**Background**
A university robotics laboratory surveys reservoirs and test basins. It now carries one drone for the air and another for the water, and loses time at every change. It needs an amphibious quadcopter drone that flies to a spot, dives, swims and takes off again with no one touching it. The laboratory has a small workshop and buys in special work. It needs five craft a year.

**Goals**
- Hover for 6 minutes on one battery; work submerged for 30 minutes.
- Swim at 1.5 m/s or more. Full thrust in water is 32 N at each propeller.
- Dive under power and turn on the spot with the body level.
- Right itself under water, and settle on the bottom when the drives stop.
- Change the battery without opening the electronics.

**Constraints**
- Ready to fly, at most 2.1 kg. At most 700 mm over the propeller tips and 300 mm high when standing.
- IP68, dry inside at 3 m, in fresh water with grit.
- Landing on one side first, with three times its weight spread along that side.
- Battery: the laboratory's 14.8 V, 2,200 mAh packs, 105 × 34 × 31 mm, with XT60 plugs.
- Autopilot: the laboratory's type, 55 × 38 × 15.5 mm, with radios at 433 and 900 MHz that must work in air and at the surface.
- One switch on the outside must cut every drive.
- Parts and outside work: at most €3,500 a craft, including its share of tooling over the first year.

The designer's answer:

**What air and water ask of one propeller**

At the 2.1 kg limit each rotor carries 2.1 × 9.81 / 4 = 5.2 N in hover. In air I want about twice that: 10 N for long, at 8,000 rpm and 0.17 N m. In water the same propeller turns at 850 rpm at most but needs about 0.6 N m for 32 N.

A 1,150 rpm/V motor gives about 0.0083 N m per ampere. In air it takes 0.17 / 0.0083 = 20 A, inside its 25 A rating. Driving the propeller directly in water would take 72 A. Four separate water thrusters would avoid this, but four more 56 g motors add 224 g before propellers and mounts. So one motor gets two gears.

**Two gears without a shifter**

The motor's direction selects the gear. Forward, a one-way clutch couples shaft and propeller directly. Backward, that clutch slips, and a reducer that reverses the motion drives through a second clutch. The propeller turns the same way in both, so no shifting actuator has to be sealed.

At 12.33:1 the motor gives 0.6 / 12.33 = 0.049 N m, about 6 A before losses. At 850 rpm out it runs at 10,480 rpm, well below 1,150 × 14.8 = 17,000 rpm.

An ordinary planetary stage that reverses has its carrier held, and needs a ring with 12.33 times the sun's teeth. A 68-tooth ring of module 0.5, 34 mm across, leaves the sun 5 or 6 teeth. Instead, an eccentric carries one 37-tooth planet round a fixed 40-tooth ring: 37 / 3 = 12.33 in one stage, in a 40 mm case.

Six pins take the planet's slow turn to the output. The most loaded one carries 4 × 1.5 / (6 × 0.010) = 100 N at the 1.5 N m peak, so each pin has a small ball bearing as a roller. Its static rating must be shown to exceed that, or the peak lowered.

The water clutch is listed at 5.3 N m and the air clutch at 1.76 N m. Their journals are 55 HRC, softer than the catalogue asks, so I count on 70%: 3.7 against 1.5 N m, and 1.2 against 0.25 N m.

Planet and ring are acetal, which tolerates water. The hardened parts are 420 stainless steel. Motor and gearbox flood and drain, which saves four high-speed shaft seals.

**Pointing the thrust**

Fixed rotors would force the craft to lean whenever it moves ahead or sideways, and could not pull it down with the body level. Each arm therefore rolls about its own length, from upright to 180° one way and 90° the other.

The rotor axis crosses the arm axis, so thrust alone puts no moment on the servo. The waterproof servo gives 0.6 N m at stall and 0.2 N m for long. The latter holds 32 N only if it acts within 0.2 / 32 = 6 mm of the arm's axis. Flow across a tilted rotor shifts the thrust, so above an estimated 0.5 m/s the craft leans over and swims dome first with its rotors upright.

Three ceramic bearings carry each arm. Taking only the first and the last, 19 mm apart, the outermost sees 32 × 154.5 / 19 = 260 N. The supplier must confirm its static rating.

The arm tube is 16 × 14.6 mm in 7075. Its moment at the outer bearing is 32 × 135.5 = 4.3 N m, or 35 MPa for the tube alone. Treated as a tube out to the rotor, it bends 0.4 mm. Phenolic tube, about a tenth as stiff, would bend some 4 mm.

**Frame, legs and size**

Rotors on a 400 mm diagonal with 239 mm propellers span 639 mm and leave 44 mm between neighbouring discs. When two arms lean together under thrust, their blade tips still pass about 17 mm apart; on a 380 mm diagonal it would be about 3 mm. Bought folding blades let the water sweep them back.

Two plates, 25 mm apart, sandwich the four tilt housings. Twenty aluminium pillars take the screw load, so tightening does not squeeze the bearings. The lower plate is 1.8 mm of 7075 because the legs hang on it. The upper one is cheaper 1.5 mm phenolic laminate.

The phenolic legs are 16 × 14 mm and splay by 20°. At 2.1 kg and three times the weight, one side takes 62 N. That bends its leg with 62 × sin 20° × 137.5 mm = 2.9 N m, or 18 MPa.

**Three dry rooms**

One hull would expose the electronics at every battery change. I use three:

- An acrylic dome on top holds autopilot and radios. It passes radio waves and puts buoyancy high.
- A milled ABS cabin below holds the power boards. Its aluminium lid takes the speed controller's heat to the water; how hot it gets in hover is still to be worked out.
- A resin-printed battery cabin opens by two screws.

The dome's 5 mm base is the largest flat wall. At 3 m it sees 1.25 × 0.0294 × (64 / 5)² = 6 MPa.

Legs flood through holes in both end sockets, and the skid sleeves are open-cell foam. Air held there would lift the bottom of the craft and work against righting. The capped skid tubes still hold 25 ml between them; they need vents, which aren't in the model yet.

**Making five a year**

Twenty tilt housings, each in two halves, do not repay moulds. Two tools at some €5,000 each would add €2,000 to each of the first five craft. The housings are sintered nylon with milled bearing seats. Gearbox caps, leg brackets and T-joints are sintered too. Frame plates are routed, tubes sawn, and round metal parts turned. The dome needs only a simple forming tool. Motors, servos, blades, clutches, bearings and all boards but the power switch are bought.

**Wires that must bend and stay dry**

Three phase wires run under each arm and hang in a slack loop that follows its roll. Wires pass the walls in potted penetrators. Sealed plugs between the arms let dome, servos and lower cabin come off one by one.

A 60 A fuse sits at the pack. The outside knob switches only the gate supply of the power switch, so no heavy current passes through it. A single bank of power transistors that failed shorted would keep the drives live, so the switch board has two banks in series, each with its own driver. A check at every start, which turns each bank on alone and stays off if the output goes live, isn't in the model yet. Four servos draw 4.8 A at stall, from a 6 A regulator.

**Assembly and service**

Gearboxes, tilt drives, dome and cabins are built on the bench. The tilt drives are laid in their lower housings, closed, and covered by the upper plate. The dome follows, then legs and lower cabin from below, propulsion units, battery and propellers. Each leg comes off by four screws. So does the lower cabin, once its plugs are parted and the shrink sleeves on the phase connectors are cut.

The packs are charged only on a balance charger that refuses any cell under 3 V: a pack run flat can burn when charged.

**Check against the brief**

- Hover, 6 min: missed. 2.2 Ah × 14.8 V = 32.6 Wh, and the 330 W hover budget empties it in 5.9 min. Landing at 13.2 V comes sooner, and any mass above the 1,630 g budget costs more time: at 1.87 kg, 330 × (1.87 / 1.63)^1.5 = 406 W leaves 4.8 min.
- Submerged, 30 min: to be tested. The pack allows 65 W on average; holding depth takes an estimated 16 W.
- 1.5 m/s and 32 N a propeller: to be tested.
- Powered dive and level turn: the tilt range provides them; control is to be tested.
- Taking off from the water: not shown. The craft sinks without drive, and its motors must reverse at the surface to change gear; how thrust is kept up meanwhile must be worked out.
- Righting and settling: to be tested once the skid tubes are vented. Buoyancy lies only an estimated 6 mm above the weight, and closed-cell sleeves would spoil it.
- Battery change: met, but each pack first needs the 60 A fuse fitted in its own lead.
- Mass, 2.1 kg: the budget is 1,630 g, but a tally of parts is nearer 1.87 kg. To be weighed.
- Size: met, at 639 mm over the tips and 262 mm high, standing with the rotors upright.
- IP68 at 3 m: to be tested, after sums for the holes in the dome's base and the battery cabin's 1.6 mm walls; the battery cap has a vacuum port.
- Water with grit: missed; grit can enter the open gearboxes, motors and tilt bearings.
- One-sided landing: not shown. The leg's 18 MPa must be set against the wet strength of phenolic tube, and skid, T-joint and bracket calculated, before the test.
- Pack, autopilot and radios: they fit, with 108.9 × 38.4 × 34.4 mm for the pack, and the autopilot's corners 47 mm from the centre of a dome of 58.7 mm inner radius; radio range is to be tested.
- Outside switch: provided, but to be tested; the drives would stay live if both transistor banks failed shorted, the first unnoticed, or if the knob's contacts or its two wires did, since they feed both drivers. The start check, and a contact and wires for each driver, must be added.
- €3,500: not costed; parts, outside work and tooling must be priced before release. Printed housings, phenolic parts and bought drives serve it.

Two further weak spots stay open. The arm's first vibration, estimated at 49 Hz, is crossed during spin-up; in water, where the blades pass up to 3 × 850 / 60 = 43 times a second, it must be recalculated with the water that the arm carries along, and the arm stiffened or that speed barred if the two meet. There is no low-voltage cut-off, because it would drop the craft out of the air; the charger has to catch a pack run flat. A cut-off that acts only once the drives have stopped must be added.

**Still to do**

Both hold up release, as do the sums, tests and additions named above, and neither is in the model that follows:

1. Work out a guard that keeps grit out of the gearboxes and still lets them drain, and test wear and draining in gritty water. Fine steel mesh over the drain holes, their only openings, would hold the water in at rest: at a surface tension of 0.072 N/m, wet openings of 0.2 mm let no air in below 4 × 0.072 / 0.0002 = 1,440 Pa, and 50 mm of water gives only 490 Pa. Motors and tilt bearings need a guard too.
2. Ask the laboratory: a larger pack and battery cabin, if they keep the weighed craft within 2.1 kg, or a shorter hover?

design.py (build123d, millimetres) builds the pieces and their assembly, and ends with product, the parts list, where each made piece names the folder of its shop programs. Its other words: bodies: what moves as one, the first standing still; joins: how the copies of a body hold; joints: a tree, each at 0 in the pose drawn; couples: gears, screws, belts and cables; cables: drawn only; order: each copy with the way it comes from, and how far; show: about six seconds of the product at work; in_place: wound, tied or threaded where it sits; yearly: how many are made in a year; spec: the ratings, loads, sizes and flows of such a product; drives: what moves each axis; balances: it walks, flies, swims or balances. Part 1 of 4:

FILE: design.py
"""An aerial-aquatic quadrotor with four rolling arms and four two-speed propulsion units."""

import math

from build123d import *

# Heights (_Z) count from the plane of the arms; along an arm (_X), sizes count from the craft's centre.

# ---- axes
ROTOR_X = 200  # the tips of two rotors that lean together pass about 17 mm apart
ARM_ANGLES = (315, 45, 135, 225)
TILT_RANGE = (-180, 90)  # from upright: down to dive, and level to either side, so that all four thrusts can point ahead
HANDS = (1, -1, 1, -1)  # 1 turns anticlockwise, seen from above
HUB_ANGLES = (57, 36, 52, 54)
BLADE_LAG = 105  # in water the folding blades trail behind their pivots
M3_CLEAR = 3.2
M2_CLEAR = 2.2
LEAD_IN = 0.3
METAL_PRESS, PLASTIC_PRESS, RING_PRESS = 0.02, 0.08, 0.008  # interference: in metal, in plastic, at a ball bearing's ring

# ---- frame
PLATE_T, LOWER_PLATE_T = 1.5, 1.8  # the lower plate bears 150 N sideways on a skid, more than breaks a leg
SHELL_H, SHELL_W, SHELL_END_X = 12.5, 26, 66.5
SERVO_PLAY, SERVO_FIT = 0.25, 0.05  # round the servo, and on each of its flat sides
FRAME_Z, FRAME_FOOT_Z = SHELL_H + PLATE_T, -SHELL_H - LOWER_PLATE_T
FRAME_SCREWS = [(x, y) for x in (59.25, 40.35) for y in (11.9, -11.9)] + [(33, -10.8)]
PILLAR_D, PILLAR_HOLE_D, PILLAR_BOSS_D = 4.5, 4.6, 6.6  # the pillars bear the frame screws' load and dowel each shell's halves
WINDOW_R, WINDOW_L, WINDOW_W = 49, 38, 18
SLOT_RS, SLOT_L, SLOT_W = (27, 33), 22, 3.2
ARM_SLOT_X, ARM_SLOT_L, ARM_SLOT_W = 46, 32, 14  # in both plates, between each shell's pillars
CENTRE_HOLE_D = 16
BAY_X, BAY_L, BAY_ROUND = 22.5, 32, 2.5  # the lower plate's windows fore and aft; it stays whole over the legs
WHEEL_RS, SPOKE_W = (11.5, 27), 3  # its hub carries the shells' feet
CLINCH_D, CLINCH_H, CLINCH_HOLE_D, CLINCH_SHANK = 6.3, 1.5, 4.2, 0.9  # M3 clinch nuts for the legs

# ---- dome cabin
FLANGE_D, BOLT_R, BOLTS, BOLT_START, BOLT_HOLE = 150, 69, 12, 15, 5.3
RING_ID, RING_T, POST_D = 126, 2, 9
HEAD_BOSS_D, HEAD_POCKET, HEAD_POCKET_FLATS = 11.6, 3, 8.3  # holds a short bolt's head
BASE_Z, BASE_T = 20, 5  # 6 MPa at a depth of 3 m
FLANGE_Z = BASE_Z + BASE_T
DOME_R, DOME_T, DOME_SINK, DOME_BLEND = 60.5, 1.8, 1.5, 2
DOME_SEAL_ID, SEAL_CORD, GROOVE_W, GROOVE_DEEP = 126, 1.5, 2.1, 1.15  # 23% squeeze
BASE_PORT_R = 48  # away from the middle, where the base bends most
DECK_L, DECK_W = 74, 42
DAMPER_D, DAMPER_H, DAMPER_SEAT_D, DAMPER_SEAT = 8, 15, 8.2, 0.5  # the radios lie under the deck, on the dome's base
DECK_POSTS = [(x, y) for x in (-32, 32) for y in (-16, 16)]
DECK_Z = FLANGE_Z - DAMPER_SEAT + DAMPER_H
AUTOPILOT, AUTOPILOT_Z, SOCKET_YS = (55, 38, 15.5), DECK_Z + PLATE_T, (11.5, 0, -11.5)  # sockets for power, depth gauge and telemetry
HEADER_X, HEADER_PITCH, HEADER_DEEP, HEADER_PIN, HEADER_PLUG_H = -22.5, 2.54, 6, (0.64, 0.64, 5.5), 14  # 3 x 11 pins for standard servo plugs; 9 mm and more stay free over them
SERVO_ROWS, SUPPLY_ROW, RECEIVER_ROW, MOTOR_ROWS = (-5, 5, 4, -4), -3, 3, (-2, -1, 0, 1)
SIGNAL_PLUG, SUPPLY_PLUG, SOCKET_DEEP, SOCKET_WALL = (10, 4.4, 6), (10.2, 5.2, 8), 4, 0.7  # JST-GH of six poles, and XT30: width, thickness, length
CONTACT_GRIP = 0.03  # by which a plug's spring contacts give
RADIO, RADIO_Y = (53, 28, 10.7), -19
RECEIVER, RECEIVER_Y = (16, 10, 3), 22
AERIAL_L, AERIAL_D, AERIAL_Y = 78, 2.5, 31.5

# ---- tilt drive
TUBE_D, ARM_ID, TUBE_ROOT_X, TUBE_L = 16, 14.6, 43.5, 135
ARM_BEARING = (17, 23, 4)  # 6703
ARM_BEARING_XS = (43.5, 52, 62.5)
SHELL_BORE_D, SHELL_SEAT_D, SEAT_END_PLAYS = 17.7, ARM_BEARING[1] + 0.03, (0.1, 0.3, 0.3)  # the first seat locates the arm
COLLAR_D, COLLAR_L, SLEEVE_L = 19, 5, 25
PIN_X, PIN_D, PIN_L = 49.75, 2, 18
SERVO_BACK_X, SERVO_FACE_X, SERVO_Y0, SERVO_Y1, SERVO_T = 10, 37, -7, 19.5, 13
SPLINE_D, SPLINE_ROOT_D, SPLINE_TEETH, SPLINE_L = 5, 4.5, 25, 4.5  # 25T micro servo spline
COUPLING_X, COUPLING_END_X, COUPLING_HUB_D, COUPLING_COLLAR = 37.5, 54, 9, 1.5
POCKET_XS, POCKET_START, POCKET_WALL, WINDOW_SIZE = (44, 55.5), 6.5, 1.2, (4.5, 16)  # in the shells' corners, and the drain between them
CRADLE_H, CRADLE_WALL, RIB_W, EAR_X, FOOT_W = 9, 1, 1.6, 30, 5
STEM_SCREW_XS = (148.5, 168.5)
STEM_D, STEM_W, STEM_Z, STEM_LEAD = ARM_ID - 0.2, 7, 3.5, (0.6, 2.5)  # two screws from below draw the stem's round underside against the tube's wall
STEM_ROOT_R, STEM_END_R, STEM_WINDOW_D = 20.6, 57, 5  # from the rotor axis
ROOT_W, ROOT_RS = 12.5, (13.5, 25, 31)  # the stem's wide root runs from beside the motor into the tube's mouth, and tapers there
TIE_X, WIRE_D = 125, 1.8
BULLET_X, BULLET_Z, BULLET_SLOPE, BULLET_D, BULLET_L, BULLET_PITCH = 84, -33, 20, 4.5, 18, 5
LOOP_Y, LOOP_Z = 56, -45  # the phase wires' slack for the arm's whole roll

# ---- propulsion unit
CASE_D, LUG_D, LUG_BLEND, LUG_HOLE_D, LUG_RECESS_D = 40, 6, 4, 2.4, 4.2
SEAT_T, SEAT_PILOT_H, SEAT_PILOT_ID, SEAT_HOLE_D = 3, 0.8, 33, 8
SEAT_Z = SEAT_T / 2
SEAT_BEARING, SEAT_BEARING_Z = (4, 9, 4), -0.9  # a 684 centres the motor's shaft in the seat, and the eccentric shaft stands on it
SEAT_BORE_D = SEAT_BEARING[1] - RING_PRESS
MOTOR_D, MOTOR_L, MOTOR_SHAFT_D, MOTOR_SHAFT_Z, MOTOR_FLAT = 28, 27, 4, 13.5, 1.5
MOTOR_CROSS = (16, 19)  # 22xx outrunner face, 4 x M3
DRAIN_R, DRAIN_D = 11, 8
MODULE, PRESSURE_ANGLE, RING_TEETH, PLANET_TEETH, THROW = 0.8, 25, 40, 37, 1.35  # stub teeth that mesh within 0.1 of the throw
PLANET_TIP_D, PLANET_BACKLASH = 30.8, 0.15
RING_TIP_D, RING_ROOT_D, RING_GAP_EXTRA, RING_RELIEF_D = 31.1, 33.9, 0.2, 34  # above the planet the bore clears the coupling's flange
RING_BORE, RING_TEETH_Z, SEAM_Z, SPIGOT_D, SPIGOT_H = 35, 8, 19, 36, 1
SEAT_PILOT_D = RING_BORE - 0.04
CAP_Z, CAP_ROUND, CAP_WALL, CAP_HOLE_D, CAP_LUG_Z = 29.5, 7, 2, 18, 23.5
CAP_SECTIONS, LUG_FADED = range(0, 91, 15), 0.1
CAP_REGISTER_D, CAP_REGISTER_Z = SPIGOT_D + 0.05, SEAM_Z + SPIGOT_H + 0.5
RETAINER_D, RETAINER_W, RETAINER_T, RETAINER_GROOVE, RETAINER_LAND = 24, 1.6, 0.5, 0.6, 1  # under the output bearing
THROW_Z, PLANET_LAND, PLANET_LAND_D, PLANET_SPACER_D, PLANET_SPACER_BORE = 8.5, 1, 11, 9.4, 8.1
LOW_BEARING, HIGH_BEARING = (8, 12, 3.5), (8, 14, 4)  # the planet's MR128 and MR148, on either side of its land; the upper lies next to the rollers
HIGH_BEARING_Z = THROW_Z + LOW_BEARING[2] + PLANET_LAND
ECCENTRIC_TOP_Z = HIGH_BEARING_Z + HIGH_BEARING[2]
DRIVE_PINS, DRIVE_PIN_R, DRIVE_PIN_D, DRIVE_HEAD_D, DRIVE_PIN_PRESS, PLANET_HOLE_D = 6, 10, 2.5, 3.3, 0.04, 4
ROLLER = (2, 6, 2.5)  # an MR62 on each pin rolls round its hole in the coupling: 40 N at 0.6 N m
DRIVE_HOLE_D = ROLLER[1] + 2 * THROW + 0.1
SHAFT_FOOT_Z = SEAT_BEARING_Z + SEAT_BEARING[2]
SHAFT_HUB_D, SHAFT_D, SHAFT_TOP_Z, SHAFT_COLLAR_D, THROW_SHOULDER_D, THROW_LEAD = 5.6, 4, 44, 5, 9, (0.12, 0.6)
WEIGHT_D, WEIGHT_OFFSET, WEIGHT_HUB_D, WEIGHT_BLEND, WEIGHT_Z, WEIGHT_H = 12, 6, 7, 3.5, 3.6, 4.4  # balances planet, rollers, bearings and throw, 21 g mm
SET_SCREW_Z, SET_SCREW_L = WEIGHT_Z + WEIGHT_H / 2, 10
CARRIER_Z, CARRIER_T, CARRIER_D, CARRIER_TOP_Z = ECCENTRIC_TOP_Z + 0.3, 2.6, 30.4, 34.8
CARRIER_BEARING, HUB_BEARING = (4, 9, 4), (4, 7, 2.5)  # a 684 takes the rollers' side load in their own plane, and an MR74 steadies the hub
CARRIER_BOSS_D, CARRIER_BOSS_Z, CARRIER_BORE_D, SCALLOP_D = 11, 22.2, 6.4, 5.2
HUB_SPACER_D, HUB_SPACER_BORE = 5.7, 4.1  # between their inner rings; the hub's bore centres it for the shaft
LOW_CLUTCH, HIGH_CLUTCH = (10, 14, 12), (6, 10, 12)  # HF1012 and HF0612
LAND_Z, LAND_T, LAND_D = CARRIER_TOP_Z + 0.3, 0.8, 8.6  # both clutches are pressed against this land in the cup
LOW_CLUTCH_Z, HIGH_CLUTCH_Z = LAND_Z - LOW_CLUTCH[2], LAND_Z + LAND_T
JOURNAL_Z, JOURNAL_TOP_Z, JOURNAL_PRESS, JOURNAL_VENT_D = CARRIER_TOP_Z + 0.1, 47.7, 0.012, 2
ROLLER_PRELOAD = 0.03  # the cage's springs press the rollers onto the journal
TOP_BEARING, TOP_BEARING_Z = (4, 8, 3), 48  # MR84
CUP_D, CUP_Z, CUP_FLANGE_D, CUP_BEARING_Z, CUP_TOP_Z = 16.8, 23, 19, 24, 50
STUD_FLANGE_D, STUD_FLANGE_T, STUD_D, STUD_THREAD_Z, STUD_SCREW_R = 17, 3, 5, 60, 6.6
STUD_FOOT_Z, STUD_RECESS_D, STUD_RECESS = TOP_BEARING_Z, 6.5, 3.5  # the spigot holds the top bearing
STUD_TIP_Z = 68 - SEAT_Z
HUB_FOOT_Z = CUP_TOP_Z + STUD_FLANGE_T

# ---- propeller
PROPELLER_D, PIVOT_R, BLADE_BORE, BLADE_ROOT_T = 239, 14.5, 4.6, 5.2
PIVOT_D, HUB_GAP = BLADE_BORE - 0.25, BLADE_ROOT_T + 0.3  # the moulded roots swing freely when wet and swollen
HUB_Z, HUB_T, HUB_FOOT_D, HUB_NECK_D, HUB_CORE_D, HUB_ARM_W, HUB_BLEND = 57, 2, 12.6, 11, 10, 8, 5
HUB_TOP_Z = HUB_Z + HUB_T + HUB_GAP
HUB_BOSS_H, HUB_BORE_D, DOG_D, DOG_H, PIVOT_SCREW_CLEAR = 4, STUD_D + 0.05, 4.2, 2.4, 2.7
NUT_D, NUT_HEAD_D, NUT_HEAD_H, NUT_FOOT_Z, NUT_KEY = 7.6, 9.5, 2, 60.5, 4
NUT_HOLE_D = NUT_D + 0.2
NUT_SEAT_Z = HUB_TOP_Z + HUB_T + HUB_BOSS_H
BLADE_Z = HUB_Z + HUB_T + HUB_GAP / 2
BLADE_L, BLADE_ROOT_D = PROPELLER_D / 2 - PIVOT_R, 9
# from the pivot, leading edge, trailing edge, thickness, twist, droop: 140 mm pitch; the raked tips clear each other when two arms lean together
BLADE_ROWS = [(3.2, 2.9, -2.9, 4.4, 0, 0), (8, 4.8, -4.8, 4, 6, 0), (15, 8, -9, 3.2, 17, 0), (23, 11.5, -14, 2.6, 23, 0), (32, 12.5, -15, 2.3, 23, 0), (45, 11.5, -13.5, 2, 20, 0),
              (60, 9.5, -11.5, 1.7, 17, 0), (75, 7.5, -9.5, 1.4, 14, 0), (88, 5.5, -8, 1.2, 12, 0.5), (97, 1.5, -7.5, 1, 11, 2.5), (BLADE_L - 0.3, -4, -7.5, 0.8, 11, 6)]

# ---- lower cabin
STRAP_X, STRAP_W, STRAP_T = 22.5, 6.4, 3  # two straps on the cabin's roof reach out to four of the frame's pillars, and are screwed to them from below
HANGER, INSERT_D, INSERT_L, INSERT_HOLE_DEEP = 16.5, 4, 4, 6.5
HANGERS = [(x, y) for x in (-HANGER, HANGER) for y in (-HANGER, HANGER)]
BOX_L, BOX_W, BOX_H, BOX_WALL, BOX_ROOF, BOX_R = 76, 50, 39, 3, 2.4, 5
BOX_TOP_Z = FRAME_FOOT_Z - STRAP_T
BOX_RIM_Z, CEILING_Z = BOX_TOP_Z - BOX_H, BOX_TOP_Z - BOX_ROOF
BOX_INNER_R, BOX_BOSS_R, BOX_BOSS_H = 4.5, 4, 7
RIM_L, RIM_W, RIM_T, RIM_R = 82, 66, 5, 6
LID_T, LID_SCREW_Y, LID_SCREW_X, SLING_SCREW_X = 2, 29, 34, 11
LID_SCREWS = [(x, y) for x in (-LID_SCREW_X, LID_SCREW_X) for y in (-LID_SCREW_Y, LID_SCREW_Y)]
SLING_SCREWS = [(x, y) for x in (-SLING_SCREW_X, SLING_SCREW_X) for y in (-LID_SCREW_Y, LID_SCREW_Y)]
LID_SEAL = (75, 48.5, 7)  # centre line of the O-ring: length, width, corner
PHASE_PORT_X, PORT_Z, POWER_PORT, KNOB_PORT = 22, -36, (-7, -30.5), (8.5, -38)
RACK_XS, RACK_W, RACK_T, RACK_ARM_W, BOARD_POST_D, POST_PILOT_D, POST_PILOT_DEEP = (-25, 29), 24, 1.2, 3, 4.8, 1.7, 6
HEAT_PAD, HEAT_GAP, SPREADER_T = (14, 32, 1.8), 1.5, 2.5  # takes the speed controller's heat to the lid and the water
BOARD_Z, BOARD_T, BOARD_HOLE_D = BOX_RIM_Z + HEAT_GAP + SPREADER_T, 1.6, 2.5
BOARD_POST_H = CEILING_Z - BOARD_Z - BOARD_T
ESC_X, ESC_SIZE, ESC_PITCH, ESC_LEADS = 17, (33, 38), 20, [(-13, -3), (-13, 3)]  # 20 x 20 stack pattern, and two plated holes for the supply
SWITCH_X, SWITCH_SIZE, SWITCH_CORNER, SWITCH_PITCH = -17, (32, 40), 3, (24, 32)  # carries two small fuses and the 5 V gate supply too
ESC_HOLES = [(x * ESC_PITCH / 2, y * ESC_PITCH / 2) for x in (-1, 1) for y in (-1, 1)]
SWITCH_HOLES = [(x * SWITCH_PITCH[0] / 2, y * SWITCH_PITCH[1] / 2) for x in (-1, 1) for y in (-1, 1)]
BOARD_POSTS = [(ESC_X + x, y) for x, y in ESC_HOLES] + [(SWITCH_X + x, y) for x, y in SWITCH_HOLES]
SWITCH_PADS = {"BAT+": (-10, -8.5), "BAT-": (-10, 0.5), "OUT+": (10, -8.5), "OUT-": (10, 0.5), "KNOB": (-5, 17.7), "AUX": (5, 17.7)}
KNOB_PITCH, AUX_PITCH, LEAD_HOLE_D = 4, 4.6, 3.75
POWER_MODULE, MODULE_X, REGULATOR, REGULATOR_X, MODULE_T = (25, 22, 8), -13.5, (28, 14, 8), 14.5, 1.2
GLAND_HEAD_H, GLAND_RIM, GLAND_STEM_L, GLAND_NUT_H = 6, 2.7, 8.5, 3
GLAND_BORES, GLAND_NUTS = {8: 5.6, 10: 7.6, 12: 9.6}, {8: 11, 10: 13, 12: 15}  # by thread: the bore, and the nut across its flats
HARNESS_D, SERVO_CORE_D, LEAD_D, POTTED_GAP = 2.5, 1, 3.6, 1  # the battery leads are 4 mm2
INLINE_PLUG_D, INLINE_PLUG_L = 7.5, 26  # they hang in the bays between the arms, so that dome, servos and lower cabin come off one by one

# ---- battery cabin
BATTERY, BATTERY_PLAY = (105, 34, 31), 3.5  # packs differ by 2 mm and swell; foam pads take up the play
SIDE_PAD, END_PAD, PULL_LOOP_W, PULL_LOOP_T, PULL_LOOP_BIGHT = (80, 12, 5), (26, 22, 5), 8, 0.2, 7
POD_W, POD_H, POD_R, POD_WALL, POD_MOUTH_X, POD_END_X, POD_END_ROUND = 45, 41, 10, 1.6, -56, 60, 5
POD_Z = BOX_RIM_Z - LID_T - 2 - POD_H / 2
MOUTH_RIM, MOUTH_L = 2.8, 8  # this collar keeps the O-ring from spreading the mouth
RAIL_H, RAIL_W, RAIL_PITCH, RAIL_RAMP = 1.7, 1.5, 18, 6
POD_EAR_Y, POD_EAR_D, NUT_POCKET_FLATS, NUT_POCKET, FINGER_TAB, SADDLE_W, SADDLE_T = 29, 10, 5.7, 4, 5, 8, 4
PLUG_L, PLUG_PLAY, PLUG_CORD, PLUG_GROOVE_W, PLUG_GROOVE_DEEP = 5.5, 0.25, 2.5, 3.3, 2  # 20% squeeze, 10 to 30% as printed
POD_FLANGE_T, BARREL_L, BARREL_WALL, SHOULDER_L, NECK_D, NECK_L = 3, 14, 2, 6, 26, 4
POD_CAP_L = POD_FLANGE_T + BARREL_L + SHOULDER_L + NECK_L
STOP_T, STOP_GAP = 1.5, 22  # two lips in the cap stop the pack
VALVE_X, VALVE_STEM_L = -POD_FLANGE_T - BARREL_L / 2, 5.5  # lets out the gas of a failing cell
XT60, BALANCE_PLUG = (24, 16, 8.2), (15, 7.5, 5.7)  # a mated XT60 pair; a JST-XH of five poles
PACK_FUSE, PACK_FUSE_AT = (14, 6.5, 6.5), (1, 7.5)  # in the pack's own red lead, taped to its end
BATTERY_X = POD_END_X - POD_WALL - BATTERY_PLAY - BATTERY[0] / 2

# ---- undercarriage
LEG_Y, LEG_SPLAY, LEG_START, LEG_L, LEG_REACH, LEG_ID = 35.5, 20, 7, 150, 164.5, 14
SOCKET_D, BRACKET_L, HEEL_W, HEEL_Y, HEEL_T, BRACKET_T, BRACKET_EAR_D = 20.5, 27, 22, 25.5, 3, 6, 6.4
BRACKET_SCREWS = [(-13.5, 39), (13.5, 39), (11, 52.5), (-11, 52.5)]  # a key reaches them from below, past the leg and the cabins
CLAMP_T, CLAMP_SLIT, CLAMP_REACH, CLAMP_SCREW, CLAMP_H = 7.4, 1.2, 17, 13.4, 9
LEG_VENT_D, LEG_VENT_R, LEG_VENT_SINK = 3, 4.5, 1  # inboard, in the floor of both sockets: each leg floods and drains past its tube's ends
TEE_H, TEE_L, TEE_D = 30, 44, 14.5
SKID_D, SKID_ID, SKID_L, SKID_GLUE = 10, 8, 245, 0.15
FOAM_D, FOAM_L, FOAM_RIBS = 19, 96, 6
FOAM_XS = (28, 28, 22.5, 28)
SKID_CAP_D, SKID_CAP_L, SKID_CAP_END = 11.5, 10.5, 2
SOFT_BORE = 0.97 * SKID_D  # sleeves and caps stretch over the tube
ARM_HEIGHT = FOAM_D / 2 + LEG_REACH * math.cos(math.radians(LEG_SPLAY)) - FRAME_FOOT_Z

UP = (Align.CENTER, Align.CENTER, Align.MIN)
DOWN = (Align.CENTER, Align.CENTER, Align.MAX)


def polar(r, angle):
    return r * math.cos(math.radians(angle)), r * math.sin(math.radians(angle))


def turned_by(point, angle):
    c, s = polar(1, angle)
    return point[0] * c - point[1] * s, point[0] * s + point[1] * c


FRAME_HOLES = [turned_by(p, a) for a in ARM_ANGLES for p in FRAME_SCREWS]
BRACKET_HOLES = [turned_by(p, a) for a in (180, 0) for p in BRACKET_SCREWS]
STRAP_EAR = turned_by(FRAME_SCREWS[2], 45)
CABIN_HOLES = [(x, y) for x, y in FRAME_HOLES if math.dist((abs(x), abs(y)), STRAP_EAR) < 0.01]
PLATE_HOLES = [p for p in FRAME_HOLES if p not in CABIN_HOLES]
BOLT_ANGLES = [BOLT_START + k * 360 / BOLTS for k in range(BOLTS)]
DOME_BOLTS = [polar(BOLT_R, a) for a in BOLT_ANGLES]
LONG_BOLTS = [polar(BOLT_R, a) for a in BOLT_ANGLES if a not in ARM_ANGLES]
SHORT_BOLTS = [polar(BOLT_R, a) for a in ARM_ANGLES]  # over the arms they stop short of the upper plate
THIRDS = (0, 120, 240)
LUGS = [polar(CASE_D / 2, a) for a in THIRDS]
DRAINS = [polar(DRAIN_R, a) for a in (0, 90, 270)]
STEM_SCREWS = [(x - ROTOR_X, 0) for x in STEM_SCREW_XS]
MOTOR_HOLES = [polar(MOTOR_CROSS[k % 2] / 2, 45 + 90 * k) for k in range(4)]
DRIVE_PIN_PLACES = [polar(DRIVE_PIN_R, k * 360 / DRIVE_PINS) for k in range(DRIVE_PINS)]
PLANET_HOLES, SCALLOPS = ([polar(r, (k + 0.5) * 360 / DRIVE_PINS) for k in range(DRIVE_PINS)] for r in (DRIVE_PIN_R + 0.3, CARRIER_D / 2))
STUD_SCREWS = [polar(STUD_SCREW_R, a + 60) for a in THIRDS]
PIVOTS = [polar(PIVOT_R, a) for a in THIRDS]
BASE_PORTS = [(*polar(BASE_PORT_R, a), 10) for a in (0, 90, 270, 180)]  # harness, two pairs of servo leads, depth gauge
# each port of the lower cabin: its place on the wall, the way it faces, its thread
BOX_PORTS = [((math.copysign(PHASE_PORT_X, x), math.copysign(BOX_W / 2, y), PORT_Z), (0, math.copysign(1, y), 0), 8) for x, y in (polar(1, a) for a in ARM_ANGLES)]
BOX_PORTS += [((BOX_L / 2, 0, PORT_Z), (1, 0, 0), 10), ((-BOX_L / 2, *POWER_PORT), (-1, 0, 0), 12), ((-BOX_L / 2, *KNOB_PORT), (-1, 0, 0), 10)]
PORT_PLAY = 0.2
# where the wires lie in a penetrator: 0.5 of potting at least lies round each
PHASE_PLACES = {k: polar(1.35, 120 * k) for k in (-1, 0, 1)}
HARNESS_PLACES = {k: polar(1.85, 180 + 120 * k) for k in (-1, 0, 1)}
SERVO_PLACES = {k: (k * (HARNESS_D + POTTED_GAP) / 2, 0) for k in (-1, 1)}
LEAD_PLACES = {k: (0, k * (LEAD_D + POTTED_GAP) / 2) for k in (-1, 1)}


def half_section(*points):
    """The (radius, height) outline of a round piece."""
    with BuildSketch(Plane.XZ) as section:
        with BuildLine():
            Polyline(*points, close=True)
        make_face()
    return section.sketch


def mouth(part, d, z):
    """The edge of a bore or spigot, by its diameter and height."""
    return part.edges().filter_by(GeomType.CIRCLE).filter_by(lambda edge: abs(edge.radius - d / 2) < 0.001 and abs(edge.arc_center.Z - z) < 0.001)


def involute_outline(teeth, inner_d, outer_d, extra):
    """Points round a wheel whose teeth are wider by extra at the pitch circle; the first tooth lies on +x."""
    pitch_r, angle = MODULE * teeth / 2, math.radians(PRESSURE_ANGLE)
    base_r = pitch_r * math.cos(angle)

    def half_width(r):
        roll = math.acos(base_r / r)
        return math.degrees((math.pi * MODULE / 2 + extra) / (2 * pitch_r) + math.tan(angle) - angle - math.tan(roll) + roll)

    radii = [(inner_d + (outer_d - inner_d) * k / 3) / 2 for k in range(4)]
    tooth = [(r, -half_width(r)) for r in radii] + [(r, half_width(r)) for r in reversed(radii)]
    return [polar(r, a + k * 360 / teeth) for k in range(teeth) for r, a in tooth]


def spline_outline(play=0.0):
    return [polar((SPLINE_ROOT_D if k % 2 else SPLINE_D) / 2 + play, k * 180 / SPLINE_TEETH) for k in range(2 * SPLINE_TEETH)]


RING_OUTLINE = involute_outline(RING_TEETH, RING_TIP_D, RING_ROOT_D, RING_GAP_EXTRA)
SPLINE_BORE = spline_outline(-METAL_PRESS / 2)


# ================================================================ frame
def make_upper_plate():
    with BuildPart() as plate:
        with BuildSketch():
            Circle(FLANGE_D / 2)
            with PolarLocations(WINDOW_R, 4):
                SlotOverall(WINDOW_L, WINDOW_W, rotation=90, mode=Mode.SUBTRACT)
            for r in SLOT_RS:
                with PolarLocations(r, 4):
                    SlotOverall(SLOT_L, SLOT_W, rotation=90, mode=Mode.SUBTRACT)
            with PolarLocations(ARM_SLOT_X, 4, 45):
                SlotOverall(ARM_SLOT_L, ARM_SLOT_W, mode=Mode.SUBTRACT)
            Circle(CENTRE_HOLE_D / 2, mode=Mode.SUBTRACT)
        extrude(amount=PLATE_T)
        with Locations(*FRAME_HOLES):
            Hole(M3_CLEAR / 2)
        with Locations(*LONG_BOLTS):
            Hole(BOLT_HOLE / 2)
    return plate.part


LOWER_PLATE_HOLES = {M3_CLEAR: FRAME_HOLES, CLINCH_HOLE_D: BRACKET_HOLES}


def make_lower_plate():
    with BuildSketch() as bay:
        Polygon((0, 0), (BAY_L, -BAY_L), (BAY_L, BAY_L), align=None)
        with Locations((-BAY_X, 0)):
            Circle(WHEEL_RS[1] + SPOKE_W, mode=Mode.SUBTRACT)
        fillet(bay.vertices().filter_by(lambda v: abs(v.Y) > 1), BAY_ROUND)
    with BuildSketch() as wheel:
        Circle(WHEEL_RS[1])
        Circle(WHEEL_RS[0], mode=Mode.SUBTRACT)
        for angle in (0, 90):
            Rectangle(FLANGE_D, SPOKE_W, rotation=angle, mode=Mode.SUBTRACT)
        fillet(wheel.vertices(), BAY_ROUND)
    with BuildPart() as plate:
        with BuildSketch() as outline:
            Polygon(*[turned_by((SHELL_END_X, side * (SHELL_W / 2 + 2)), a) for a in sorted(ARM_ANGLES) for side in (-1, 1)], align=None)
            fillet(outline.vertices(), 4)
            with PolarLocations(ARM_SLOT_X, 4, 45):
                SlotOverall(ARM_SLOT_L, ARM_SLOT_W, mode=Mode.SUBTRACT)
            with PolarLocations(BAY_X, 2):
                add(bay.sketch, mode=Mode.SUBTRACT)
            add(wheel.sketch, mode=Mode.SUBTRACT)
            Circle(CENTRE_HOLE_D / 2, mode=Mode.SUBTRACT)
        extrude(amount=LOWER_PLATE_T)
        for d, places in LOWER_PLATE_HOLES.items():
            with Locations(*places):
                Hole(d / 2)
    return plate.part


def tilt_shell(side):
    """Half of the housing round a servo and its three bearings; side 1 lies above the arm. The halves meet, and the pillars keep the screws' load off them."""
    x0, y0, y1 = SERVO_BACK_X - SERVO_PLAY, SERVO_Y0 - SERVO_PLAY, SERVO_Y1 + SERVO_PLAY
    x1, wall, low = SERVO_FACE_X + SERVO_PLAY, CRADLE_WALL, (Align.MIN, Align.MIN)
    with BuildPart() as shell:
        with BuildSketch() as block:
            with Locations((EAR_X, -SHELL_W / 2)):
                Rectangle(SHELL_END_X - EAR_X, SHELL_W, align=low)
            fillet(block.vertices().group_by(Axis.X)[0], 2)
            with Locations(*FRAME_SCREWS):  # the bosses stand out as upright ribs
                Circle(PILLAR_BOSS_D / 2)
        extrude(amount=side * SHELL_H)
        with BuildSketch(Plane.YZ.offset(POCKET_XS[0])):
            with Locations((0, side * (SHELL_H + POCKET_START) / 2)):
                Rectangle(SHELL_W - 2 * POCKET_WALL, SHELL_H - POCKET_START)
            Rectangle(2 * POCKET_START, 2 * SHELL_H, mode=Mode.SUBTRACT)
            Circle(SHELL_SEAT_D / 2 + POCKET_WALL, mode=Mode.SUBTRACT)
        extrude(amount=POCKET_XS[1] - POCKET_XS[0], mode=Mode.SUBTRACT)
        with BuildSketch():
            with Locations((x0 - wall, y0 - wall)):
                Rectangle(x1 - x0 + 2 * wall, y1 - y0 + 2 * wall, align=low)
        extrude(amount=side * CRADLE_H)
        with BuildSketch():  # crossed ribs over the servo
            with Locations(((x0 + x1) / 2, (y0 + y1) / 2)):
                Rectangle(x1 - x0 - 2, y1 - y0 - 2)
                for angle in (45, -45):
                    Rectangle(2 * (x1 - x0), RIB_W, rotation=angle, mode=Mode.SUBTRACT)
        extrude(amount=side * SHELL_H, mode=Mode.SUBTRACT)
        with BuildSketch():  # foot on the frame plate
            with Locations((x0 - wall, -FOOT_W / 2)):
                Rectangle(2 * wall, FOOT_W, align=low)
        extrude(amount=side * SHELL_H)
        with BuildSketch():  # servo pocket
            with Locations((x0, y0)):
                Rectangle(x1 - x0, y1 - y0, align=low)
        extrude(amount=side * (SERVO_T / 2 + SERVO_FIT), mode=Mode.SUBTRACT)
        with Locations((x0, 0, 0)):  # way for the servo lead
            Box(4, 5, 5, mode=Mode.SUBTRACT)
        with Locations(Plane.YZ.offset(SERVO_FACE_X)):
            Cylinder(SHELL_BORE_D / 2, SHELL_END_X, align=UP, mode=Mode.SUBTRACT)
        for x, play in zip(ARM_BEARING_XS, SEAT_END_PLAYS):
            with Locations(Plane.YZ.offset(x + ARM_BEARING[2] / 2)):
                Cylinder(SHELL_SEAT_D / 2, ARM_BEARING[2] + play, mode=Mode.SUBTRACT)
                Cylinder(COLLAR_D / 2 + 0.9, ARM_BEARING[2] + 0.8, mode=Mode.SUBTRACT)  # clear of the inner ring
        with Locations(Plane.YZ.offset(PIN_X)):
            Cylinder(COLLAR_D / 2 + 0.9, ARM_BEARING_XS[1] - ARM_BEARING_XS[0], mode=Mode.SUBTRACT)
        with Locations((PIN_X, 0, 0)):  # window that drains the bearings
            Box(*WINDOW_SIZE, 2 * SHELL_H, mode=Mode.SUBTRACT)
        with Locations(*FRAME_SCREWS):
            Hole(PILLAR_HOLE_D / 2)
        with Locations(*[(*p, min(0, side * SHELL_H)) for p in FRAME_SCREWS]):  # each half is lowered onto the pillars
            Cone(PILLAR_HOLE_D / 2 + LEAD_IN, PILLAR_HOLE_D / 2, LEAD_IN, align=UP, mode=Mode.SUBTRACT)
    return shell.part


def make_upper_shell():
    return tilt_shell(1)


def make_lower_shell():
    return tilt_shell(-1)


# ================================================================ arm
def make_arm_tube():
    with BuildPart() as tube:
        with BuildSketch(Plane.YZ):
            Circle(TUBE_D / 2)
            Circle(ARM_ID / 2, mode=Mode.SUBTRACT)
        extrude(amount=TUBE_L)
        with Locations((PIN_X - TUBE_ROOT_X, 0, 0)):
            Hole(PIN_D / 2)
        with Locations(*[(x - TUBE_ROOT_X, 0, 0) for x in STEM_SCREW_XS]):
            Cylinder(M3_CLEAR / 2, TUBE_D, align=DOWN, mode=Mode.SUBTRACT)
    return tube.part


BUSH_BORE_R, BUSH_SEAT_R = TUBE_D / 2 + 0.03, ARM_BEARING[0] / 2 - 0.015  # room for the glue
INNER_BUSH_L = ARM_BEARING_XS[1] + ARM_BEARING[2] - ARM_BEARING_XS[0]
INNER_BUSH = [(BUSH_SEAT_R, 0), (BUSH_SEAT_R, ARM_BEARING[2]), (COLLAR_D / 2, ARM_BEARING[2]), (COLLAR_D / 2, INNER_BUSH_L - ARM_BEARING[2]),
              (BUSH_SEAT_R, INNER_BUSH_L - ARM_BEARING[2]), (BUSH_SEAT_R, INNER_BUSH_L)]
OUTER_BUSH_X = ARM_BEARING_XS[0] + INNER_BUSH_L  # it stops against the inner bushing
OUTER_SEAT_L = ARM_BEARING_XS[2] + ARM_BEARING[2] - OUTER_BUSH_X
OUTER_BUSH_L = OUTER_SEAT_L + SLEEVE_L
OUTER_BUSH = [(BUSH_SEAT_R, 0), (BUSH_SEAT_R, OUTER_SEAT_L), (COLLAR_D / 2, OUTER_SEAT_L), (COLLAR_D / 2, OUTER_SEAT_L + COLLAR_L),
              (COLLAR_D / 2 - 0.8, OUTER_SEAT_L + COLLAR_L + 0.8), (COLLAR_D / 2 - 0.8, OUTER_BUSH_L - 0.3), (COLLAR_D / 2 - 1.1, OUTER_BUSH_L)]


def make_inner_bushing():
    with BuildPart() as bushing:
        revolve(half_section((BUSH_BORE_R, 0), *INNER_BUSH, (BUSH_BORE_R, INNER_BUSH_L)), Axis.Z)
        with Locations(Plane.YZ.shift_origin((0, 0, PIN_X - ARM_BEARING_XS[0]))):
            Hole(PIN_D / 2)
    return bushing.part


def make_outer_bushing():
    with BuildPart() as bushing:
        revolve(half_section((BUSH_BORE_R, 0), *OUTER_BUSH, (BUSH_BORE_R, OUTER_BUSH_L)), Axis.Z)
    return bushing.part


COUPLING_L, COUPLING_STEP, COUPLING_BORE = COUPLING_END_X - COUPLING_X, TUBE_ROOT_X - COUPLING_X, 12.5
COUPLING_PLUG_R, COUPLING_COLLAR_R = ARM_ID / 2 - 0.1, TUBE_D / 2 - 0.1  # room for the glue
COUPLING_FLOOR = COUPLING_STEP - 0.3
COUPLING_HUB = [(COUPLING_HUB_D / 2, 0), (COUPLING_HUB_D / 2, COUPLING_STEP - COUPLING_COLLAR), (COUPLING_COLLAR_R, COUPLING_STEP - COUPLING_COLLAR)]
COUPLING_PLUG = [(COUPLING_COLLAR_R, COUPLING_STEP), (COUPLING_PLUG_R, COUPLING_STEP), (COUPLING_PLUG_R, COUPLING_L - LEAD_IN), (COUPLING_PLUG_R - LEAD_IN, COUPLING_L)]
SPLINE_MOUTH_D = SPLINE_D + 2 * LEAD_IN


def make_servo_coupling():
    with BuildPart() as coupling:
        revolve(half_section((0, SPLINE_MOUTH_D / 2), (SPLINE_MOUTH_D / 2, 0), *COUPLING_HUB, *COUPLING_PLUG, (COUPLING_BORE / 2, COUPLING_L), (COUPLING_BORE / 2, COUPLING_FLOOR), (0, COUPLING_FLOOR)), Axis.Z)
        with BuildSketch():
            Polygon(*SPLINE_BORE, align=None)
        extrude(amount=COUPLING_L, mode=Mode.SUBTRACT)
        with Locations(Plane.YZ.shift_origin((0, 0, PIN_X - COUPLING_X))):
            Hole(PIN_D / 2)
    return coupling.part


# ================================================================ propulsion unit
def case_outline(r=CASE_D / 2, lug=LUG_D / 2):
    """The gearbox in plan: a round barrel, from which three screw lugs stand out."""
    with BuildSketch() as outline:
        Circle(r)
        with Locations(*[polar(r + lug - LUG_D / 2, a) for a in THIRDS]):
            Circle(LUG_D / 2)
        fillet([v for v in outline.vertices() if abs(math.hypot(v.X, v.Y) - r) < 0.01], LUG_BLEND)
    return outline.sketch


def stem_outline():
    """The seat's stem in plan, with its wide root."""
    inner, mouth_r, taper_r = ROOT_RS
    side = [(0, ROOT_W / 2), (-mouth_r, ROOT_W / 2), (-taper_r, STEM_W / 2), (-STEM_END_R, STEM_W / 2)]
    with BuildSketch() as outline:
        Polygon(*side, *[(x, -y) for x, y in reversed(side)], align=None)
        fillet(outline.vertices().filter_by_position(Axis.X, -taper_r, -mouth_r), 5)
        Circle(inner, mode=Mode.SUBTRACT)
    return outline.sketch


def stem_windows():
    outer_x, inner_x = (x for x, _ in STEM_SCREWS)
    with BuildSketch() as windows:
        with Locations(((outer_x + inner_x) / 2, 0)):
            SlotOverall(inner_x - outer_x - 6, STEM_WINDOW_D)
        with Locations((inner_x + 5.5, 0)):
            Circle(STEM_WINDOW_D / 2)
    return windows.sketch


def make_mounting_seat():
    with BuildPart() as seat:
        with Locations(Plane.YZ.offset(-STEM_ROOT_R)):
            Cylinder(STEM_D / 2, STEM_END_R - STEM_ROOT_R - STEM_LEAD[1], align=DOWN)
        with Locations(Plane.YZ.offset(-STEM_END_R)):
            Cone(STEM_D / 2 - STEM_LEAD[0], STEM_D / 2, STEM_LEAD[1], align=UP)
        with Locations((0, 0, STEM_Z)):
            Box(2 * ROTOR_X, STEM_W, STEM_D, align=DOWN, mode=Mode.INTERSECT)
        with BuildSketch(Plane.XY.offset(-SEAT_Z)) as outline:
            add(case_outline())
            add(stem_outline())
            fillet([v for v in outline.vertices() if abs(abs(v.Y) - ROOT_W / 2) < 0.01 and -CASE_D / 2 < v.X < 0], 2.2)
        extrude(amount=SEAT_T)
        extrude(stem_outline(), amount=STEM_Z, dir=(0, 0, -1))
        with BuildSketch(Plane.XY.offset(SEAT_Z)):  # pilot for the ring gear
            Circle(SEAT_PILOT_D / 2)
            Circle(SEAT_PILOT_ID / 2, mode=Mode.SUBTRACT)
        extrude(amount=SEAT_PILOT_H)
        extrude(stem_windows(), amount=STEM_D, both=True, mode=Mode.SUBTRACT)
        with Locations((0, 0, SEAT_Z)):
            CounterBoreHole(SEAT_HOLE_D / 2, SEAT_BORE_D / 2, SEAT_Z - SEAT_BEARING_Z)
        chamfer(mouth(seat, SEAT_BORE_D, SEAT_Z), LEAD_IN)
        with Locations(*STEM_SCREWS):
            Hole(1.5)  # M3
        with Locations(*MOTOR_HOLES):
            Hole(M3_CLEAR / 2)
        with Locations(*DRAINS):
            Hole(DRAIN_D / 2)
        with Locations(*LUGS):
            Hole(LUG_HOLE_D / 2)
    return seat.part


def make_ring_gear():
    with BuildPart() as ring:
        with BuildSketch(Plane.XY.offset(SEAT_Z)):
            add(case_outline())
        extrude(amount=SEAM_Z - SEAT_Z)
        with Locations((0, 0, SEAM_Z)):
            Cylinder(SPIGOT_D / 2, SPIGOT_H, align=UP)
        Cylinder(RING_BORE / 2, RING_TEETH_Z, align=UP, mode=Mode.SUBTRACT)
        with Locations((0, 0, CARRIER_Z)):
            Cylinder(RING_RELIEF_D / 2, CAP_Z, align=UP, mode=Mode.SUBTRACT)
        with BuildSketch():
            Polygon(*RING_OUTLINE, align=None)
        extrude(amount=CAP_Z, mode=Mode.SUBTRACT)
        with Locations(*LUGS):
            Hole(LUG_HOLE_D / 2, CAP_Z)
        chamfer(mouth(ring, RING_BORE, SEAT_Z) + mouth(ring, SPIGOT_D, SEAM_Z + SPIGOT_H), LEAD_IN)
    return ring.part


CAP_SEAT_D = ARM_BEARING[1] - PLASTIC_PRESS
CUP_SEAT_TOP_Z, RETAINER_GROOVE_Z = CUP_BEARING_Z + ARM_BEARING[2], CUP_BEARING_Z - RETAINER_GROOVE


def make_gearbox_cap():
    bearing_r, bearing_top = CAP_SEAT_D / 2, CUP_SEAT_TOP_Z
    with BuildPart() as cap:
        for angle in CAP_SECTIONS:  # the lugs fade into the rounded shoulder
            out, up = polar(CAP_ROUND, angle)
            with BuildSketch(Plane.XY.offset(CAP_Z - CAP_ROUND + up)):
                add(case_outline(CASE_D / 2 - CAP_ROUND + out, LUG_FADED + (LUG_D / 2 - LUG_FADED) * (out / CAP_ROUND) ** 2))
        loft()
        extrude(cap.faces().sort_by(Axis.Z)[0], amount=CAP_Z - CAP_ROUND - SEAM_Z)
        room_r, boss_z = CAP_REGISTER_D / 2, RETAINER_GROOVE_Z - RETAINER_LAND
        revolve(half_section((0, SEAM_Z), (room_r, SEAM_Z), (room_r, CAP_REGISTER_Z), (room_r - 0.8, CUP_Z), (bearing_r + 3.5, bearing_top - 1.5), (bearing_r + CAP_WALL, bearing_top - 1.5),
                             (bearing_r + CAP_WALL, boss_z), (bearing_r + LEAD_IN, boss_z), (bearing_r, boss_z + LEAD_IN), (bearing_r, bearing_top), (bearing_r - 1.1, bearing_top),
                             (bearing_r - 1.1, bearing_top + 0.4), (CAP_HOLE_D / 2, bearing_top + 0.4), (CAP_HOLE_D / 2, CAP_Z), (0, CAP_Z)), Axis.Z, mode=Mode.SUBTRACT)
        with Locations((0, 0, RETAINER_GROOVE_Z)):
            Cylinder(RETAINER_D / 2, RETAINER_GROOVE, align=UP, mode=Mode.SUBTRACT)
        with Locations(*[(*p, CAP_Z) for p in LUGS]):
            CounterBoreHole(LUG_HOLE_D / 2, LUG_RECESS_D / 2, CAP_Z - CAP_LUG_Z)
    return cap.part

SHAFT_BORE_Z = MOTOR_SHAFT_Z + 0.7
WEIGHT_TOP_Z = WEIGHT_Z + WEIGHT_H
THROW_D = LOW_BEARING[0] + RING_PRESS
THROW_SEAT = [(THROW_D / 2, THROW_Z), (THROW_D / 2, ECCENTRIC_TOP_Z - THROW_LEAD[1]), (THROW_D / 2 - THROW_LEAD[0], ECCENTRIC_TOP_Z)]


def weight_outline():
    with BuildSketch() as outline:
        Circle(WEIGHT_HUB_D / 2)
        with Locations((-WEIGHT_OFFSET, 0)):
            Circle(WEIGHT_D / 2)
        fillet([v for v in outline.vertices() if abs(v.Y) > 1], WEIGHT_BLEND)
    return outline.sketch


def make_eccentric_shaft():
    bore_r = MOTOR_SHAFT_D / 2
    with BuildPart() as shaft:
        with Locations((0, 0, SHAFT_FOOT_Z)):
            Cylinder(SHAFT_HUB_D / 2, WEIGHT_Z - SHAFT_FOOT_Z, align=UP)
        with BuildSketch(Plane.XY.offset(WEIGHT_Z)):
            add(weight_outline())
        extrude(amount=WEIGHT_H)
        with Locations((THROW, 0, WEIGHT_TOP_Z)):
            Cylinder(THROW_SHOULDER_D / 2, THROW_Z - WEIGHT_TOP_Z, align=UP)
        with Locations((THROW, 0, THROW_Z)):
            Cylinder(THROW_D / 2, THROW_SEAT[1][1] - THROW_Z, align=UP)
        with Locations((THROW, 0, ECCENTRIC_TOP_Z)):
            Cone(THROW_D / 2, THROW_SEAT[2][0], THROW_LEAD[1], align=DOWN)
        revolve(half_section((0, ECCENTRIC_TOP_Z), (SHAFT_COLLAR_D / 2, ECCENTRIC_TOP_Z), (SHAFT_COLLAR_D / 2, CARRIER_Z), (SHAFT_D / 2, CARRIER_Z),
                             (SHAFT_D / 2, SHAFT_TOP_Z - 0.4), (SHAFT_D / 2 - 0.4, SHAFT_TOP_Z), (0, SHAFT_TOP_Z)), Axis.Z)
        revolve(half_section((0, SHAFT_FOOT_Z), (bore_r, SHAFT_FOOT_Z), (bore_r, SHAFT_BORE_Z), (0, SHAFT_BORE_Z + 0.7)), Axis.Z, mode=Mode.SUBTRACT)
        with Locations(Plane((0, 0, SET_SCREW_Z), z_dir=(-1, 0, 0))):
            Cylinder(1.5, WEIGHT_D + WEIGHT_OFFSET, align=UP, mode=Mode.SUBTRACT)  # M3 set screw
        chamfer(mouth(shaft, MOTOR_SHAFT_D, SHAFT_FOOT_Z), LEAD_IN)
    return shaft.part


JOURNAL_R, JOURNAL_BORE_D, JOURNAL_TIP_R, JOURNAL_TIP_Z = HIGH_CLUTCH[0] / 2, SHAFT_D - JOURNAL_PRESS, TOP_BEARING[0] / 2, TOP_BEARING_Z + TOP_BEARING[2]
JOURNAL_FOOT = [(SHAFT_COLLAR_D / 2, JOURNAL_Z), (JOURNAL_R, JOURNAL_Z + 0.5)]  # it stands over the hub bearing's inner ring only
CLUTCH_JOURNAL = [(JOURNAL_R, JOURNAL_TOP_Z - 0.4), (JOURNAL_R - 0.4, JOURNAL_TOP_Z), (JOURNAL_TIP_R, JOURNAL_TOP_Z), (JOURNAL_TIP_R, JOURNAL_TIP_Z - LEAD_IN),
                  (JOURNAL_TIP_R - LEAD_IN, JOURNAL_TIP_Z)]


def make_clutch_journal():
    """The eccentric shaft's head, on which the air clutch runs; it is pressed on after planet and coupling, until the shaft meets its floor."""
    with BuildPart() as journal:
        revolve(half_section((0, JOURNAL_Z), *JOURNAL_FOOT, *CLUTCH_JOURNAL, (0, JOURNAL_TIP_Z)), Axis.Z)
        with Locations(Plane((0, 0, JOURNAL_Z), z_dir=(0, 0, -1))):
            CounterBoreHole(JOURNAL_VENT_D / 2, JOURNAL_BORE_D / 2, SHAFT_TOP_Z - JOURNAL_Z)
        chamfer(mouth(journal, JOURNAL_BORE_D, JOURNAL_Z), LEAD_IN)
    return journal.part


PLANET_T = ECCENTRIC_TOP_Z - THROW_Z
LOW_SEAT_R, HIGH_SEAT_R = ((size[1] - PLASTIC_PRESS) / 2 for size in (LOW_BEARING, HIGH_BEARING))
LOW_SEAT = [(LOW_SEAT_R + LEAD_IN, 0), (LOW_SEAT_R, LEAD_IN), (LOW_SEAT_R, LOW_BEARING[2]), (PLANET_LAND_D / 2, LOW_BEARING[2])]
HIGH_SEAT = [(HIGH_SEAT_R + LEAD_IN, PLANET_T), (HIGH_SEAT_R, PLANET_T - LEAD_IN), (HIGH_SEAT_R, PLANET_T - HIGH_BEARING[2]), (PLANET_LAND_D / 2, PLANET_T - HIGH_BEARING[2])]


def make_planet():
    """The drive pins are pressed in from below, until their heads lie flush."""
    with BuildPart() as planet:
        with BuildSketch():
            Polygon(*involute_outline(PLANET_TEETH, MODULE * (PLANET_TEETH - 2.5), PLANET_TIP_D, -PLANET_BACKLASH), align=None)
        extrude(amount=PLANET_T)
        revolve(half_section((0, 0), *LOW_SEAT, *reversed(HIGH_SEAT), (0, PLANET_T)), Axis.Z, mode=Mode.SUBTRACT)
        with Locations(*[Plane((*p, 0), z_dir=(0, 0, -1)) for p in DRIVE_PIN_PLACES]):
            CounterSinkHole(DRIVE_PIN_D / 2, DRIVE_HEAD_D / 2, counter_sink_angle=90)
        with Locations(*PLANET_HOLES):
            Hole(PLANET_HOLE_D / 2)
    return planet.part


def make_planet_spacer():
    return sleeve(PLANET_SPACER_BORE, PLANET_SPACER_D, PLANET_LAND)


DRIVE_SHANK_R, DRIVE_JOURNAL_R, DRIVE_SHOULDER_Z = (DRIVE_PIN_D + DRIVE_PIN_PRESS) / 2, (ROLLER[0] + RING_PRESS / 2) / 2, CARRIER_Z - THROW_Z
DRIVE_PIN_L = DRIVE_SHOULDER_Z + ROLLER[2]
DRIVE_PIN = [(DRIVE_HEAD_D / 2, 0), (DRIVE_SHANK_R, DRIVE_HEAD_D / 2 - DRIVE_SHANK_R), (DRIVE_SHANK_R, DRIVE_SHOULDER_Z - LEAD_IN), (DRIVE_SHANK_R - 0.08, DRIVE_SHOULDER_Z),
             (DRIVE_JOURNAL_R, DRIVE_SHOULDER_Z), (DRIVE_JOURNAL_R, DRIVE_PIN_L - LEAD_IN), (DRIVE_JOURNAL_R - 0.1, DRIVE_PIN_L)]


def make_drive_pin():
    with BuildPart() as pin:
        revolve(half_section((0, 0), *DRIVE_PIN, (0, DRIVE_PIN_L)), Axis.Z)
    return pin.part


CARRIER_SEAT_D, HUB_SEAT_D = (size[1] - RING_PRESS for size in (CARRIER_BEARING, HUB_BEARING))
CARRIER_SEAT_Z, CARRIER_FLANGE_Z, HUB_BEARING_Z = CARRIER_Z + CARRIER_BEARING[2], CARRIER_Z + CARRIER_T, CARRIER_TOP_Z - HUB_BEARING[2]


def make_gear_coupling():
    """The planet's rollers run round in the flange's larger holes, and the water clutch runs on the hub."""
    hub_r, top_r, bore_r, seat_r, boss_r = (d / 2 for d in (LOW_CLUTCH[0], HUB_SEAT_D, CARRIER_BORE_D, CARRIER_SEAT_D, CARRIER_BOSS_D))
    with BuildPart() as coupling:
        revolve(half_section((seat_r, CARRIER_Z), (CARRIER_D / 2, CARRIER_Z), (CARRIER_D / 2, CARRIER_FLANGE_Z), (boss_r, CARRIER_FLANGE_Z), (boss_r, CARRIER_BOSS_Z),
                             (hub_r, CARRIER_BOSS_Z + boss_r - hub_r), (hub_r, CARRIER_TOP_Z - 0.4), (hub_r - 0.4, CARRIER_TOP_Z), (top_r, CARRIER_TOP_Z), (top_r, HUB_BEARING_Z),
                             (bore_r, HUB_BEARING_Z), (bore_r, CARRIER_SEAT_Z), (seat_r, CARRIER_SEAT_Z)), Axis.Z)
        with Locations(*DRIVE_PIN_PLACES):
            Hole(DRIVE_HOLE_D / 2)
        with Locations(*SCALLOPS):
            Hole(SCALLOP_D / 2)
        chamfer(mouth(coupling, CARRIER_SEAT_D, CARRIER_Z) + mouth(coupling, DRIVE_HOLE_D, CARRIER_Z) + mouth(coupling, HUB_SEAT_D, CARRIER_TOP_Z), LEAD_IN)
    return coupling.part


HUB_SPACER_L = HUB_BEARING_Z - CARRIER_SEAT_Z
HUB_SPACER = [(HUB_SPACER_D / 2, 0), (HUB_SPACER_D / 2, HUB_SPACER_L - 1), (SHAFT_COLLAR_D / 2, HUB_SPACER_L)]


def make_hub_spacer():
    with BuildPart() as spacer:
        revolve(half_section((HUB_SPACER_BORE / 2, 0), *HUB_SPACER, (HUB_SPACER_BORE / 2, HUB_SPACER_L)), Axis.Z)
    return spacer.part


CUP_TAP_DEEP, CUP_DRILL_DEEP = 3.8, 5.5
CUP_SEAT_R = (ARM_BEARING[0] + RING_PRESS) / 2
LOW_BORE_R, HIGH_BORE_R = ((size[1] - 1.5 * METAL_PRESS) / 2 for size in (LOW_CLUTCH, HIGH_CLUTCH))  # R6 for drawn cups in light alloy
OUTPUT_CUP = [(CUP_FLANGE_D / 2, CUP_Z), (CUP_FLANGE_D / 2, CUP_BEARING_Z), (CUP_SEAT_R, CUP_BEARING_Z), (CUP_SEAT_R, CUP_SEAT_TOP_Z), (CUP_D / 2, CUP_SEAT_TOP_Z + 0.8),
              (CUP_D / 2, CUP_TOP_Z - 0.3), (CUP_D / 2 - 0.3, CUP_TOP_Z)]
CUP_BORE = [(LOW_BORE_R + LEAD_IN, CUP_Z), (LOW_BORE_R, CUP_Z + LEAD_IN), (LOW_BORE_R, LAND_Z), (LAND_D / 2, LAND_Z)]
CUP_TOP_BORE = [(HIGH_BORE_R + LEAD_IN, CUP_TOP_Z), (HIGH_BORE_R, CUP_TOP_Z - LEAD_IN), (HIGH_BORE_R, HIGH_CLUTCH_Z), (LAND_D / 2, HIGH_CLUTCH_Z)]


def make_output_cup():
    with BuildPart() as cup:
        revolve(half_section(*OUTPUT_CUP, *CUP_TOP_BORE, *reversed(CUP_BORE)), Axis.Z)
        with Locations(*[(*p, CUP_TOP_Z) for p in STUD_SCREWS]):
            Hole(1, CUP_TAP_DEEP)  # M2
            Hole(0.8, CUP_DRILL_DEEP)
    return cup.part


STUD_SPIGOT_R, STUD_SEAT_R = HIGH_BORE_R - 0.015, (TOP_BEARING[1] - RING_PRESS) / 2
STUD_TOP = [(STUD_FLANGE_D / 2, CUP_TOP_Z), (STUD_FLANGE_D / 2, HUB_FOOT_Z - 0.3), (STUD_FLANGE_D / 2 - 0.3, HUB_FOOT_Z), (STUD_D / 2, HUB_FOOT_Z), (STUD_D / 2, STUD_TIP_Z - 0.6),
            (STUD_D / 2 - 0.6, STUD_TIP_Z)]
STUD_FOOT = [(STUD_SPIGOT_R - LEAD_IN, STUD_FOOT_Z), (STUD_SPIGOT_R, STUD_FOOT_Z + LEAD_IN), (STUD_SPIGOT_R, CUP_TOP_Z)]
STUD_SEAT = [(STUD_SEAT_R + LEAD_IN, STUD_FOOT_Z), (STUD_SEAT_R, STUD_FOOT_Z + LEAD_IN), (STUD_SEAT_R, JOURNAL_TIP_Z), (STUD_RECESS_D / 2, JOURNAL_TIP_Z)]


def make_propeller_stud():
    recess_z = STUD_FOOT_Z + STUD_RECESS
    with BuildPart() as stud:  # M5 propeller stud
        revolve(half_section((0, recess_z), (STUD_RECESS_D / 2, recess_z), *reversed(STUD_SEAT), *STUD_FOOT, *STUD_TOP, (0, STUD_TIP_Z)), Axis.Z)
        with Locations(*STUD_SCREWS):
            Hole(M2_CLEAR / 2, STUD_TIP_Z)
    return stud.part


def hub_outline():
    with BuildSketch() as outline:
        Circle(HUB_NECK_D / 2 + 1)
        with PolarLocations(PIVOT_R / 2, 3):
            SlotCenterToCenter(PIVOT_R, HUB_ARM_W)
        fillet([v for v in outline.vertices() if abs(math.hypot(v.X, v.Y) - HUB_NECK_D / 2 - 1) < 0.01], HUB_BLEND)
    return outline.sketch


def make_propeller_hub():
    with BuildPart() as hub:
        with BuildSketch(Plane.XY.offset(HUB_Z)):
            add(hub_outline())
        extrude(amount=HUB_T)
        with Locations((0, 0, HUB_FOOT_Z)):
            Cylinder(HUB_FOOT_D / 2, HUB_Z - HUB_FOOT_Z, align=UP)
        with Locations((0, 0, HUB_Z + HUB_T)):
            Cylinder(HUB_CORE_D / 2, HUB_GAP, align=UP)
            with Locations(*PIVOTS):
                Cylinder(PIVOT_D / 2, HUB_GAP, align=UP)
        with Locations(*[(*p, HUB_FOOT_Z) for p in STUD_SCREWS]):  # the stud's screw heads drive the hub as dogs
            Cylinder(DOG_D / 2, DOG_H, align=UP, mode=Mode.SUBTRACT)
        with Locations((0, 0, HUB_TOP_Z)):
            CounterBoreHole(HUB_BORE_D / 2, NUT_HOLE_D / 2, HUB_TOP_Z - STUD_THREAD_Z)
            with Locations(*PIVOTS):
                Hole(1.25)  # M2.5
        chamfer(mouth(hub, HUB_BORE_D, HUB_FOOT_Z) + mouth(hub, NUT_HOLE_D, HUB_TOP_Z), LEAD_IN)
    return hub.part
